We need a passive vacuum friction cup for the robot grippers that move oily steel sheet between presses. Customers run hundreds on one line and treat them as wear parts, so plan on 20,000 a year and try to keep the cost under €6 each. One cup should hold 20 kg in a straight static lift on oily steel at -60 kPa, or 10 kg with the sheet upright, both with a safety factor of about two. Some lines run at -90 kPa. On dry sheet there, the cup can see 650 N straight off and 602 N sideways at the port, and it must not come apart.

It screws onto the customer's G3/8 male stem (ISO 228-1, 12 mm of thread), which seals with a washer on the face of the port. Fitters carry a 22 mm spanner. The grippers reach into half-open presses, so keep the cup under 50 mm tall and 160 g. There's a clear patch 145 mm across on the sheet for each cup, also once it is sucked down.

The sheets don't always lie where they should. The cup has to make up 8 mm of height and 3 degrees of tilt, and seal on gentle convex curves down to 300 mm radius. Some of the work is 0.7 mm outer panel, and we can't leave dents in it. Expect drawing oil all day and 15 to 40 °C in the shop.

## Design

**How much cup the oil demands**

Twenty kilograms at a factor of two is 392 N of pull at -60 kPa. Ten kilograms on an upright sheet asks 196 N of grip along an oily surface. These are static ratings. A gripper that lifts at 1 g doubles the load, so whoever lays it out should then count on 10 kg a cup.

A rim of 100 mm with its seal on a 96 mm circle gives at best 0.06 × π/4 × 96² = 434 N. That leaves a tenth for the lip peeling early, which is too little. A 140 mm rim would spread to about the whole 145 mm patch when flattened. I take 126 mm, with the bead's centre on a 122 mm circle: 0.06 × π/4 × 122² = 701 N. A lip lets go well before that figure, and I estimate about 405 N on oily sheet, still to be tested. The upright sheet then needs a friction coefficient of 196/701 = 0.28. On oil, smooth rubber won't give that, so the face has to break the film.

**Soft to land, stiff to hold**

A bellows takes up height easily, and one fold would fit under 50 mm. But its thin wall would carry the 602 N sideways load, and the sheet would sway until the fold closed. On flat, level sheet I need only 8 mm of travel, so I choose a shallow dome whose lip rolls flat while its middle stays stiff.

Outside and underside are both parts of spheres, of radius 87 and 98 mm. Between them the wall grows from about 3.4 mm at the lip to 6.9 mm at the collar, so the lip bends first. A round 4 mm bead and a smooth band just inside it do the sealing.

With nothing inside the dome, a 0.7 mm panel at -90 kPa would be drawn in by a millimetre or more. The plain sum for a plate clamped at the bead gives 0.09 × 61⁴/(64 × 6,600) = 3 mm, and the panel's own stretching takes back part of that. Cleats therefore catch it. All their faces lie in one plane 9.4 mm above the rim, which sets the stroke. The largest bare patch is the 20 mm circle in the middle. There the panel sags under 0.01 mm: at most four times 0.09 × 10⁴/(64 × 6,600), where 6,600 N·mm is the panel's bending stiffness.

There are sixteen cleats, 7.5 mm wide, ending 43 mm from the axis. At 45 mm the dome would clear the sheet by only 0.4 mm, and worn cleats would choke the air path there. At 43 mm it clears the sheet by 1.4 mm, which leaves 0.6 mm when the cleats have worn by the 0.8 mm depth of their grooves. Sixteen long ones would run into each other near the centre, so every second one starts at 25 mm instead of 10. Cross grooves every 2 mm cut the oil film. Under the lip sit sixteen friction pads, 0.6 mm high, with 2 mm channels between them that lead oil and air inward between the cleats. The pads have their full height from 42.5 mm outward, because on worn cleats the lip lies on the sheet from about 43 mm, and lower pads would leave hardly any channel there. From there the air leaves through a 10 mm bore.

**Two shots instead of one thick lump**

Oil, wear and a shop at 15 to 40 °C suit polyurethane, which works from 10 to 50 °C. Nitrile rubber would stand the oil too, but it must cure in the mould. Thermoplastic polyurethane only has to cool, which serves the price at 20,000 a year.

Moulded in one piece, cleats and crown would be 14.1 mm thick from the cleat faces to the fitting. That cools slowly and sinks. I split it. The cleat pad is shot first in a 60 Shore A grade, and the 55 Shore A body follows over it while the pad is still on its core. The firmer grade carries the sheet, and the softer one bends and seals.

Each cleat is cored from the back by a 2.7 mm slot, which leaves 2.4 mm side walls. The second shot fills these slots and keys the two together. A core pin 1.5 mm across rises through each slot's floor at its outer end. It lets the air out there and pegs the cleat in place against the melt.

The second shot has to reach a 126 mm rim evenly. An edge gate would send the flow round the ring and close it in a weld line across the seal. I feed it through the fitting's port instead, into a 4 mm gap between fitting and pad. Round the air bore that gap is a gate of π × 10 × 4 = 126 mm², open on every side. The air bore is cut afterwards and takes gate and sprue with it.

**Holding a hard fitting in a soft collar**

A steel fitting of this shape, about 10 cm³, would weigh some 80 g and push the cup past 160 g. Aluminium would pass on mass, but turning it and milling its ribs works against €6. I mould it in PA6-GF30.

The thread is tapped, not moulded. That spares an unscrewing core, and shrinkage has no say in the thread's size. The port is drilled 15.08 mm and tapped 14 mm deep, which takes the 12 mm stud and the tap's lead. A diaphragm gate across the throat keeps weld lines out of thread and seat, and the drill removes it. The hexagon is moulded 0.1 mm under 22 mm so that the spanner always goes on. At its top about 2.5 mm of wall is left outside the thread, and the flat ring for the washer is at least 2.1 mm wide.

Nylon and polyurethane can be bonded with a primer, but I don't want the sheet to hang on the bond alone. Eighteen ribs run out under the flange to a ring 51 mm across outside and 43 mm inside. The melt flows between the ribs, comes up inside the ring and closes round it. The ribs also key the collar against the spanner's twist.

If the bond failed, 650 N over 18 ribs is 36 N each. At the ring's outer edge, 6 mm from the flange, that bends a 1.9 × 4.9 mm rib to 28 MPa. Sideways load is worse: 602 N acts 18.3 mm above the ring and makes 11 N·m. The worst rib then carries 2 × 11,000/(18 × 25.5) = 48 N and sees 38 MPa. The rib's root will see more, by my estimate 51 MPa. The two loads don't come together in full, since a sheet that is about to pull off has no grip left sideways. The material's strength is about 100 MPa.

The collar is the softer link. Only about 2.1 mm of polyurethane lies outside the ring. Alone, that skirt would see 650/350 mm² = 1.9 MPa and stretch by half or more. The sideways load's 11 N·m would put 2 × 11,000/(350 × 26.6) = 2.4 MPa on one side of it. So the ring is there to keep the fitting from leaving, and the bond does the daily work. I want the joint pulled to 1,300 N in test, and loaded sideways at the port with the same factor. Unprimed cups must show whether the ring alone holds at 650 N and at 602 N; if it slips out, the collar must become thicker outside it.

**Making it and changing it**

The fitting is moulded, drilled, reamed and tapped, then degreased and primed underneath. The pad is shot and left on its core. Three 2.4 mm pegs on the fitting push into 2.2 mm holes in the pad. They hold the 4 mm gap open and clamp the pad's middle while the body is shot. The bush that feeds the melt seals in the reamed 12 mm throat. After that come flash trimming, the air bore and a leak test.

There is nothing to repair. A worn cup is unscrewed by its hexagon, never by the dome. It has no cable or hose of its own, since vacuum comes through the stem.

**Check against the brief**

- 20 kg straight lift: to be tested; the estimate of 405 N gives a factor of 2.06.
- 10 kg upright: to be tested; it rests on a friction coefficient of 0.28 on oil.
- 650 N and 602 N without coming apart: the fitting's ribs stand it by the sums above; bond and collar are to be tested.
- G3/8 stem, 12 mm stud, 22 mm spanner: met. The washer gets a full flat ring from 17.4 to about 21.7 mm across; its seal at a torque that the plastic bears is to be tested.
- Height under 50 mm: met, 43.5 mm.
- Mass under 160 g: estimated at 140 g, to be weighed.
- Patch of 145 mm: the rim is 126 mm free and about 131 mm flattened by estimate; to be tested.
- 8 mm of height: met, 9.4 mm.
- 3 degrees of tilt: across the rim that is 6.6 mm, inside the stroke; the seal is to be tested. Full tilt on top of the full 8 mm is missed: the cleats' outer ends would need 8 + 43 × tan 3° = 10.3 mm, and have 9.4.
- 300 mm radius: the sheet falls away 6.7 mm at the rim, also inside the stroke. That leaves 2.7 mm for height, so the full 8 mm on such a curve is missed. The seal is to be tested, and not every cleat will touch. The dome must become deeper, for a stroke of 8 + 6.7 = 14.7 mm, which also covers the tilt above on flat sheet, and its lip steeper, or the cleats' outer ends would vanish in the wall. That makes the cup 43.5 + 5.3 = 48.8 mm tall, and its pull on oil, mass and flattened rim have to be worked out again. Full tilt on top of height and curve is still missed: the rim would need another 63 × tan 3° = 3.3 mm, and the cup would be over 52 mm tall. Before release the buyer must settle whether all three can meet on one sheet, and if so, which limit gives way.
- No dents in 0.7 mm panel: the sag sum is good for flat panel; curved panel, which the cleats support only in part, and marking are to be tested.
- Oil, 15 to 40 °C: the temperature is met, since the polyurethane works from 10 to 50 °C. Polyurethane and nylon are chosen for the oil, but how far the soft grades swell and how long the primed bond lasts in it isn't shown; both need a long soak in the customers' drawing oil before release.
- €6: not costed. The moulded fitting, thermoplastic shots and absence of screws and seals serve it; material, machining, priming and the moulds' share at 20,000 a year have to be priced before release.

Two weak spots remain. I have no safe tightening torque for a plastic port, so that needs a test and a figure on the packet. And the cleats wear. Once their grooves are gone, they won't hold an upright sheet on oil, and with more wear the air path at their outer ends closes. The suction may then be left with the 86 mm circle inside, at best 0.06 × π/4 × 86² = 349 N where 392 N is needed, and a sheet could drop. So the packet also tells the fitter to change the cup while the cleats' grooves and the channels under the lip still show.

To the buyer: the model that follows still has the 9.4 mm stroke, which must change before its release.

design.py (build123d, millimetres) builds the pieces and their assembly, and ends with product, the parts list, where each made piece names the folder of its shop programs. Its other words: bodies: what moves as one, the first standing still; joins: how the copies of a body hold; joints: a tree, each at 0 in the pose drawn; order: each copy with the way it comes from, and how far; show: about six seconds of the product at work; flexes: a piece that bends as the hinge; part_of: the larger machine; in_place: wound, tied or threaded where it sits; yearly: how many are made in a year; spec: the ratings, loads, sizes and flows of such a product; turn: leaves its place by turning; tools: tool points with their payload.

FILE: design.py
"""Flat concave friction vacuum cup, 125 mm size, with a plastic G3/8 female fitting.

Two polyurethanes are shot on one core: first a firm pad of cleats, which carries the sheet once the vacuum has
drawn the lip flat, then the soft body, which flows from the middle outward and round the fitting's anchor ring.
"""

from functools import cache
from math import asin, cos, radians, sin, sqrt, tan

from build123d import *


STROKE = 9.4  # the lip flattens until the cleats land on the sheet
TILT = 4  # when it lands askew: about one stroke across the rim
SECTORS = 16  # each has a friction pad on the lip and a cleat inside it
CLEAT_CLOCK = -84  # a long cleat, from +x
HEX_CLOCK = -78.5  # a corner of the hexagon, from +x
DRAFT = 1

# Cup body: origin in the middle of the rim plane
RIM_D = 126
BEAD_R = 2
DOME_R = 87  # the outside is part of a sphere
DOME_APEX = 28.5
HOLLOW_R = 98  # so is the underside: the wall grows from 3 at the lip to 7 at the collar
COLLAR_D = 55.5
COLLAR_TOP = 30
COLLAR_EDGE_R = 2.5
COLLAR_FOOT_R = 0.6
RING_STEPS = [(106.4, 9, 1.25), (73.4, 19.4, 0.9)]  # riser diameter, ledge height, cove radius
FLUTE_COUNT = 115
FLUTE_R = 0.9
FLUTE_DEPTH = 0.12
FLUTE_BOTTOM = 24.4
FLUTE_RUN_OUT = 0.6
CROWN_T = 4  # between pad and fitting; the whole body is fed through it
AIR_BORE_D = 10  # cut through the crown, which takes the gate with it
FRICTION_OUTER_R = 56  # the smooth sealing band and the bead lie outside it
FRICTION_INNER_R = 40
FRICTION_RAMP = 2.5  # full height, and open channels, where the lip meets the sheet on worn cleats
FRICTION_H = 0.6
OIL_CHANNEL_W = 2

# Cleat pad: origin in the middle of the cleats' faces
CLEAT_W = 7.5
CLEAT_OUTER_R = 43  # the dome clears the sheet by 1.4 here, more than the sipes' depth
SHORT_CLEAT_INNER_R = 25
LONG_CLEAT_INNER_R = 10
CLEAT_ROOT = 1.2  # depth to which cleats and web lie in the body
KEY_W = 2.7  # cores each cleat out from the back; the body's polyurethane fills it
KEY_FLOOR = 3
KEY_OUTER_R = 38
VENT_D = 1.5  # a pin of the core rises through each key's floor: it lets the air out and pegs the cleat
VENT_R = 37  # at the key's outer end, which fills last
WEB_D = 60
WEB_T = 3
WEB_HOLE_D = 11
PEG_HOLE_D = 2.2  # tight on the fitting's pegs
PEG_HOLE_DEPTH = 1.8
SIPE_PITCH = 2  # cross grooves that cut the oil film
SIPE_W = 1
SIPE_COUNT = 15
SIPE_FIRST_R = 13
SIPE_DEPTH = 0.8
SIPE_DRAFT = 10

# Fitting: origin in the middle of its underside
FITTING_Z = 23.5  # above the rim plane
HEX_AF = 22
HEX_PLAY = 0.1  # off the flats, so that a 22 spanner fits the largest moulding
HEX_H = 12
HEX_EDGE_R = 1
HEX_ROOT_R = 0.7
HEX_DRAFT = 0.5
HEX_FACE_D = 23.4  # the corners are chamfered at 45 degrees outside it
FLANGE_D = 39
FLANGE_TOP = 8
FLANGE_CHAMFER = 0.9
THREAD_D = 16.662  # G3/8, ISO 228-1
THREAD_OVER = 0.06  # tapped to the middle of the tolerance, which is +0.127/-0 on the pitch diameter
THREAD_PITCH = 1.337  # 19 threads an inch
THREAD_DEPTH = 14  # the 12 long G3/8 stud of ISO 1179, and the tap's lead
TAP_DRILL_D = 19 / 32 * 25.4  # the minor diameter may be 14.95 to 15.395
DRILL_POINT = 118  # degrees
PORT_DEPTH = 17
PORT_CHAMFER_D = 17.4
THROAT_D = 12  # reamed: it seals on the sprue bush of the body's mould
ANCHOR_D = 51
ANCHOR_INNER_D = 43  # the body's polyurethane closes all round this ring
ANCHOR_T = 3.5  # at its edge
RIB_COUNT = 18  # they carry the ring and key the body against twisting
RIB_W = 1.9
RIB_H = 4.9  # where they leave the flange
CHANNEL_INNER_D = 19  # between the ribs, and open to the collar's top, so that the melt drives the air out
CHANNEL_H = 5.4
CHANNEL_RAMP = 2.2  # leaves no dead corner at the inner end
PEG_COUNT = 3  # they stand the fitting on the pad, and clamp the pad on its core once the mould is shut
PEG_CIRCLE_D = 16
PEG_D = 2.4
PEG_BITE = 0.25  # into the floors of their holes
PEG_LEAD_IN = 0.4
INSIDE_R = 0.5

PORT_TOP = FLANGE_TOP + HEX_H
PORT_D = THREAD_D + THREAD_OVER
DRILLED_END = PORT_TOP - PORT_DEPTH
HEIGHT = FITTING_Z + PORT_TOP
CROWN_Z = FITTING_Z - CROWN_T
PAD_H = CROWN_Z - STROKE
CLEAT_ROWS = [(LONG_CLEAT_INNER_R, 0), (SHORT_CLEAT_INNER_R, 360 / SECTORS)]  # inner end, and angle of the first
BEAD_CIRCLE_R = RIM_D / 2 - BEAD_R
LIP_SLOPE = asin(BEAD_CIRCLE_R / (HOLLOW_R + BEAD_R))  # the underside runs into the bead without a kink
HOLLOW_CENTRE = BEAD_R - (HOLLOW_R + BEAD_R) * cos(LIP_SLOPE)
DOME_CENTRE = DOME_APEX - DOME_R
PEG_L = CROWN_T + PEG_HOLE_DEPTH + PEG_BITE
PEG_CLOCK = 180 / PEG_COUNT + 180 / RIB_COUNT  # in line with ribs, and clear of the pad's sprue
FITTING_TURN = HEX_CLOCK - CLEAT_CLOCK
FITTING_IN_BODY = Location((0, 0, FITTING_Z), FITTING_TURN)
PAD_IN_BODY = Location((0, 0, STROKE))
ON_FLOOR = (Align.CENTER, Align.CENTER, Align.MIN)


def lean(height, angle=DRAFT):
    """How far a drafted wall leans over this height."""
    return height * tan(radians(angle))


def dome_at_radius(r):
    return r, DOME_CENTRE + sqrt(DOME_R**2 - r**2)


def dome_at_height(z):
    return sqrt(DOME_R**2 - (z - DOME_CENTRE) ** 2), z


def underside(r, into_wall=0.0, above=0.0):
    """The point at radius r of the dome's underside, or of a sphere into_wall beyond it; its height counts from above."""
    return r, HOLLOW_CENTRE + sqrt((HOLLOW_R + into_wall) ** 2 - r**2) - above


def underside_at_height(z, into_wall=0.0, above=0.0):
    """The same point, by its height."""
    return sqrt((HOLLOW_R + into_wall) ** 2 - (z + above - HOLLOW_CENTRE) ** 2), z


def drill_point(d):
    """The length in which a drill's point narrows by d."""
    return d / 2 / tan(radians(DRILL_POINT / 2))


def corners(sketch, *points):
    """The corners of a sketch that lie nearest to these points."""
    return [sketch.vertices().sort_by_distance(point)[0] for point in points]


def upright(part):
    """The side faces of a prism along z."""
    return part.faces() - part.faces().filter_by(Plane.XY)


def flute():
    """An upright rod that sinks one flute into the collar, and runs out at its lower end."""
    length = COLLAR_TOP - FLUTE_BOTTOM
    with BuildPart() as rod:
        with BuildSketch(Plane.XZ):
            Polygon((0, 0), (FLUTE_R - 2 * FLUTE_DEPTH, 0), (FLUTE_R, FLUTE_RUN_OUT), (FLUTE_R, length), (0, length), align=None)
        revolve(axis=Axis.Z)
    return rod.part


def channel():
    """The room between two ribs: it ramps up under the flange, and comes out on top inside the anchor ring."""
    half_angle = radians(180 / RIB_COUNT)
    inner, outer = ((d / 2, d / 2 * tan(half_angle) - RIB_W / 2 / cos(half_angle)) for d in (CHANNEL_INNER_D, ANCHOR_INNER_D))
    with BuildPart() as room:
        with BuildSketch():
            Polygon((inner[0], -inner[1]), (outer[0], -outer[1]), outer, inner, align=None)
        extrude(amount=CHANNEL_H)
        draft(upright(room), Plane.XY, DRAFT)
        chamfer(room.edges().group_by(Axis.Z)[-1].sort_by(Axis.X)[0], CHANNEL_RAMP)
        fillet(room.edges() - room.edges().group_by(Axis.Z)[0], INSIDE_R)
    return room.part


def peg():
    """One peg, hanging from the fitting's underside."""
    tip = (PEG_D / 2, -PEG_L)
    with BuildPart() as pin:
        with BuildSketch(Plane.XZ) as section:
            Polygon((0, -PEG_L), tip, (PEG_D / 2, -CROWN_T), (PEG_D / 2 + lean(CROWN_T), 0), (0, 0), align=None)
            chamfer(corners(section, tip), PEG_LEAD_IN)
        revolve(axis=Axis.Z)
    return pin.part


def flange():
    """The flange on its anchor disc, before the channels leave only ribs and a ring of the disc."""
    flange_edge = FLANGE_TOP - FLANGE_CHAMFER
    anchor_edge, anchor_root = (ANCHOR_D / 2 - lean(ANCHOR_T), ANCHOR_T), (FLANGE_D / 2 + lean(flange_edge - RIB_H), RIB_H)
    with BuildPart() as disc:
        with BuildSketch(Plane.XZ) as section:
            Polygon(
                (0, 0),
                (ANCHOR_D / 2, 0),
                anchor_edge,
                anchor_root,
                (FLANGE_D / 2, flange_edge),
                (FLANGE_D / 2 - FLANGE_CHAMFER, FLANGE_TOP),
                (0, FLANGE_TOP),
                align=None,
            )
            fillet(corners(section, anchor_edge, anchor_root), INSIDE_R)
        revolve(axis=Axis.Z)
    return disc.part


@cache
def fitting_shape():
    """Hexagon, flange, ribs, anchor ring and pegs, without the port."""
    disc, one_channel, one_peg = flange(), channel(), peg()
    with BuildPart() as shape:
        # Hexagon with rounded edges and chamfered corners
        with BuildSketch(Plane.XY.offset(FLANGE_TOP)) as hexagon:
            RegularPolygon((HEX_AF - HEX_PLAY) / 2, 6, major_radius=False)
            fillet(hexagon.vertices(), HEX_EDGE_R)
        extrude(amount=HEX_H, taper=HEX_DRAFT)
        with Locations((0, 0, FLANGE_TOP)):
            Cone(HEX_FACE_D / 2 + HEX_H, HEX_FACE_D / 2, HEX_H, align=ON_FLOOR, mode=Mode.INTERSECT)

        # Flange, blended into the hexagon
        add(disc)
        flange_face = shape.faces().filter_by(Plane.XY).sort_by(Axis.Z)[-2]
        fillet(flange_face.inner_wires()[0].edges(), HEX_ROOT_R)

        # Underneath: channels and pegs
        with PolarLocations(0, RIB_COUNT):
            add(one_channel, mode=Mode.SUBTRACT)
        with PolarLocations(PEG_CIRCLE_D / 2, PEG_COUNT, PEG_CLOCK):
            add(one_peg)
    return shape.part


@cache
def make_fitting():
    """White fitting: hexagon, flange, and the ribbed anchor ring that lies in the collar."""
    shape = fitting_shape()
    thread_end = PORT_TOP - THREAD_DEPTH
    with BuildPart() as fitting:
        add(shape)

        # Port, from below: throat, the tap drill's point and run-out, the G3/8 thread, and the entry chamfer
        with BuildSketch(Plane.XZ):
            Polygon(
                (0, 0),
                (THROAT_D / 2, 0),
                (THROAT_D / 2, DRILLED_END - drill_point(TAP_DRILL_D - THROAT_D)),
                (TAP_DRILL_D / 2, DRILLED_END),
                (TAP_DRILL_D / 2, thread_end),
                (PORT_D / 2, thread_end),
                (PORT_D / 2, PORT_TOP - (PORT_CHAMFER_D - PORT_D) / 2),
                (PORT_CHAMFER_D / 2, PORT_TOP),
                (0, PORT_TOP),
                align=None,
            )
        revolve(axis=Axis.Z, mode=Mode.SUBTRACT)
    return fitting.part


def cleat(inner_r):
    """One cleat along x, round at its inner end, before its back is shaped."""
    with BuildPart() as bar:
        with BuildSketch():
            with Locations((inner_r + CLEAT_W / 2, 0)):
                Circle(CLEAT_W / 2)
                Rectangle(CLEAT_OUTER_R - inner_r - CLEAT_W / 2, CLEAT_W, align=(Align.MIN, Align.CENTER))
        extrude(amount=PAD_H)
        draft(upright(bar), Plane.XY, -DRAFT)
    return bar.part


def keys(extra=0.0):
    """What cores out the cleats from the back, up into the dome's wall; extra makes it larger all round."""
    floor = Plane.XY.offset(KEY_FLOOR - extra)
    with BuildPart() as slots:
        for inner_r, start in CLEAT_ROWS:
            tip = inner_r + (CLEAT_W - KEY_W) / 2 - extra
            with BuildPart(mode=Mode.PRIVATE) as slot:
                with BuildSketch(floor):
                    with Locations((tip, 0)):
                        SlotOverall(KEY_OUTER_R + extra - tip, KEY_W + 2 * extra, align=(Align.MIN, Align.CENTER))
                extrude(amount=PAD_H)
                draft(upright(slot), floor, -DRAFT)
            with PolarLocations(0, SECTORS // 2, start):
                add(slot.part)
        with Locations((0, 0, HOLLOW_CENTRE - STROKE)):
            Sphere(HOLLOW_R + 2 * CLEAT_ROOT, mode=Mode.INTERSECT)
    return slots.part


def vents():
    """The room of the core's vent pins, from the cleats' faces to the keys' floors."""
    with BuildPart() as pins:
        with PolarLocations(VENT_R, SECTORS):
            Cone(VENT_D / 2 + lean(KEY_FLOOR), VENT_D / 2, KEY_FLOOR, align=ON_FLOOR)
    return pins.part


@cache
def make_cleat_pad():
    """The firmer polyurethane: long and short cleats on a dished web, all with their faces in one plane."""
    rows, key_slots, vent_holes = [(cleat(inner_r), start) for inner_r, start in CLEAT_ROWS], keys(), vents()
    with BuildPart() as pad:
        # Cleats, long and short in turn
        for bar, start in rows:
            with PolarLocations(0, SECTORS // 2, start):
                add(bar)

        # Web: flat round its hole, then dished
        hole_end = (WEB_HOLE_D / 2 + lean(WEB_T), PAD_H - WEB_T)
        flat_end, web_rim = underside_at_height(hole_end[1], CLEAT_ROOT - WEB_T, STROKE), underside(WEB_D / 2, CLEAT_ROOT - WEB_T, STROKE)
        with BuildSketch(Plane.XZ):
            with BuildLine():
                RadiusArc(flat_end, web_rim, HOLLOW_R + CLEAT_ROOT - WEB_T)
                Polyline(web_rim, (WEB_D / 2 + lean(PAD_H - web_rim[1]), PAD_H), (WEB_HOLE_D / 2, PAD_H), hole_end, flat_end)
            make_face()
        revolve(axis=Axis.Z)

        # The back follows the dome; the keys are sunk into it, each with its vent
        with Locations((0, 0, HOLLOW_CENTRE - STROKE)):
            Sphere(HOLLOW_R + CLEAT_ROOT, mode=Mode.INTERSECT)
        add(key_slots, mode=Mode.SUBTRACT)
        add(vent_holes, mode=Mode.SUBTRACT)

        # Holes for the fitting's pegs
        with Locations((0, 0, PAD_H - PEG_HOLE_DEPTH)):
            with PolarLocations(PEG_CIRCLE_D / 2, PEG_COUNT, PEG_CLOCK + FITTING_TURN):
                Cylinder(PEG_HOLE_D / 2, PEG_HOLE_DEPTH, align=ON_FLOOR, mode=Mode.SUBTRACT)

        # Sipes across the cleats' faces
        with BuildSketch(Plane.XZ):
            with Locations(*[(SIPE_FIRST_R + k * SIPE_PITCH, 0) for k in range(SIPE_COUNT)]):
                Trapezoid(SIPE_W, SIPE_DEPTH, 90 - SIPE_DRAFT, align=(Align.CENTER, Align.MIN))
        revolve(axis=Axis.Z, mode=Mode.SUBTRACT)
    return pad.part


def friction_pads():
    """A low ring on the lip's underside, parted into pads by the oil channels."""
    ramp_end, outer_edge = (underside(r, -FRICTION_H) for r in (FRICTION_INNER_R + FRICTION_RAMP, FRICTION_OUTER_R))
    in_wall = [underside(r, FRICTION_H) for r in (FRICTION_OUTER_R + 2 * FRICTION_H, FRICTION_INNER_R)]
    with BuildPart() as pads:
        with BuildSketch(Plane.XZ):
            with BuildLine():
                RadiusArc(ramp_end, outer_edge, HOLLOW_R - FRICTION_H)
                Polyline(outer_edge, *in_wall, underside(FRICTION_INNER_R), ramp_end)
            make_face()
        revolve(axis=Axis.Z)
        with BuildSketch():
            with PolarLocations(FRICTION_OUTER_R, SECTORS, 180 / SECTORS):
                Rectangle(FRICTION_OUTER_R, OIL_CHANNEL_W)
        extrude(amount=CROWN_Z, taper=DRAFT, mode=Mode.SUBTRACT)
    return pads.part


@cache
def cup_shape():
    """Collar, stepped dome, lip and bead, before the inserts take their room."""
    pads, key_ribs, vent_pins, one_flute = friction_pads(), keys(extra=CLEAT_ROOT / 2), vents(), flute()
    middle = underside_at_height(CROWN_Z)
    lip_end = (BEAD_CIRCLE_R - BEAD_R * sin(LIP_SLOPE), BEAD_R - BEAD_R * cos(LIP_SLOPE))
    bead_top = (BEAD_CIRCLE_R, 2 * BEAD_R)
    collar_foot = dome_at_radius(COLLAR_D / 2)
    collar_edge = (COLLAR_D / 2 - lean(COLLAR_TOP - collar_foot[1]), COLLAR_TOP)
    with BuildPart() as cup:
        # Section: from the middle of the underside round the bead, and up the dome to the collar
        with BuildSketch(Plane.XZ) as section:
            with BuildLine():
                RadiusArc(middle, lip_end, HOLLOW_R)
                ThreePointArc(lip_end, (RIM_D / 2, BEAD_R), bead_top)
                start = dome_at_height(2 * BEAD_R)
                Line(bead_top, start)
                for d, ledge, _ in RING_STEPS:
                    RadiusArc(start, dome_at_height(ledge), -DOME_R)
                    start = dome_at_radius(d / 2)
                    Polyline(dome_at_height(ledge), (d / 2 + lean(start[1] - ledge), ledge), start)
                RadiusArc(start, collar_foot, -DOME_R)
                Polyline(collar_foot, collar_edge, (0, COLLAR_TOP), (0, CROWN_Z), middle)
            make_face()
            for d, ledge, cove_r in RING_STEPS:
                fillet(corners(section, (d / 2, ledge)), cove_r)
            fillet(corners(section, collar_edge), COLLAR_EDGE_R)
            fillet(corners(section, collar_foot), COLLAR_FOOT_R)
        revolve(axis=Axis.Z)

        # Underneath: the friction pads, and the ribs that key into the cleats
        add(pads)
        with Locations((0, 0, STROKE)):
            add(key_ribs)
            add(vent_pins, mode=Mode.SUBTRACT)

        # Fine flutes round the collar
        with Locations((0, 0, FLUTE_BOTTOM)):
            with PolarLocations(COLLAR_D / 2 + FLUTE_R - FLUTE_DEPTH, FLUTE_COUNT):
                add(one_flute, rotation=(0, -DRAFT, 0), mode=Mode.SUBTRACT)
    return cup.part


def make_cup_body():
    """The soft orange polyurethane, moulded over the fitting and the cleat pad."""
    shape, fitting, cleat_pad = cup_shape(), fitting_shape(), make_cleat_pad()
    with BuildPart() as body:
        add(shape)
        add(FITTING_IN_BODY * fitting, mode=Mode.SUBTRACT)
        add(PAD_IN_BODY * cleat_pad, mode=Mode.SUBTRACT)
        Cylinder(AIR_BORE_D / 2, COLLAR_TOP, align=ON_FLOOR, mode=Mode.SUBTRACT)
    return body.part


if __name__ == "__main__":
    assembly = Compound(children=[
        Location((0, 0, 0), CLEAT_CLOCK) * make_cup_body(),  # Cup body-1
        Location((0, 0, STROKE), CLEAT_CLOCK) * make_cleat_pad(),  # Cleat pad-1
        Location((0, 0, FITTING_Z), HEX_CLOCK) * make_fitting(),  # Fitting-1
    ])

product = {
    "name": "Flat concave friction vacuum cup 125 mm, plastic G3/8 female fitting",
    "yearly": 20000,
    "part_of": "vacuum gripper of a press-line robot",
    "pieces": {
        "Cup body": {"folder": "cup_body", "material": "TPU", "finish": "#f26b3a plastic"},
        "Cleat pad": {"folder": "cleat_pad", "material": "TPU", "finish": "#4f9a5c plastic"},
        "Fitting": {
            "folder": "fitting",
            "material": "PA6-GF30",
            "finish": "#f8f8f8 plastic",
            # G3/8, drilled and tapped after moulding
            "threads": [{"male": False, "d": PORT_D, "pitch": THREAD_PITCH, "from": [0, 0, PORT_TOP], "to": [0, 0, PORT_TOP - THREAD_DEPTH]}],
        },
    },
    # The cup body is the piece that flexes between the two bodies. Its rim stays on the sheet, so it is listed under "lip";
    # its collar and dome are fast to fitting and pad and travel with them, while the lip bends flat
    "bodies": {"lip": ["Cup body-1"], "fitting": ["Fitting-1", "Cleat pad-1"]},
    "joins": [
        ["Cleat pad-1", "Fitting-1", "press"],  # on the pegs; once moulded, the body holds both
        ["Cup body-1", "Fitting-1", "overmould"],
        ["Cup body-1", "Cleat pad-1", "overmould"],
    ],
    # No drives and no cables: the gripper's vacuum draws the cup down, and the lip is its guide and return spring.
    # The stroke ends where the cleats meet the sheet, which is no piece, and the tilt dies out as they do.
    # The cup tilts every way, its rim spreads to 131, and its dome draws out under a pull; the joint has one tilt and the stroke
    "joints": [
        {
            "name": "dome",
            "type": "turn-slide",
            "on": "lip",
            "moves": "fitting",
            "at": [0, 0, STROKE / 2],
            "axis": [0, 0, -1],
            "about": [0, 1, 0],
            "range": {"slide": [0, STROKE], "turn": [-TILT, TILT]},
            "flexes": "Cup body-1",
        }
    ],
    # The static rating in straight lift: half of 405 N, on oily steel at -60 kPa. The gripper's number of cups allows for
    # its own moves: a cup carries 10 kg when it is lifted at 1 g, or when the sheet hangs upright (half of 194 N).
    "tools": [{"on": "Cleat pad-1", "at": [0, 0, STROKE], "payload_kg": 20}],
    "order": [
        {"put": ["Cleat pad-1"]},  # it stays on the core that it was shot on
        {"put": ["Fitting-1"], "from": [0, 0, 1], "travel": 2 * PEG_L},
        {"put": ["Cup body-1"], "in_place": "poured"},  # the second shot, injected round both
    ],
    "show": [
        {"move": {"dome.turn": TILT}, "seconds": 1.2},
        {"move": {"dome.turn": -TILT}, "seconds": 1},
        {"move": {"dome.turn": 0}, "seconds": 0.6},
        {"move": {"dome.slide": STROKE}, "seconds": 1.6},
        {"move": {"dome.slide": STROKE}, "seconds": 0.6},
        {"move": {"dome.slide": 0}, "seconds": 1},
    ],
    "spec": {
        "size": [RIM_D, RIM_D, HEIGHT],
        "grams": 140,
        "mates": [["Fitting-1", "G3/8"]],
        "flows": [{"of": "air", "bar": -0.9, "in": [0, 0, 1], "out": [0, 0, HEIGHT - 1], "bore": AIR_BORE_D}],
        # Pull and shear on dry sheet at -90 kPa; the vacuum that holds the cup on the sheet against them is left out
        "loads": [
            {"on": "Fitting-1", "newtons": 650, "way": [0, 0, 1], "at": [0, 0, HEIGHT]},
            {"on": "Fitting-1", "newtons": 602, "way": [1, 0, 0], "at": [0, 0, HEIGHT]},
        ],
    },
}
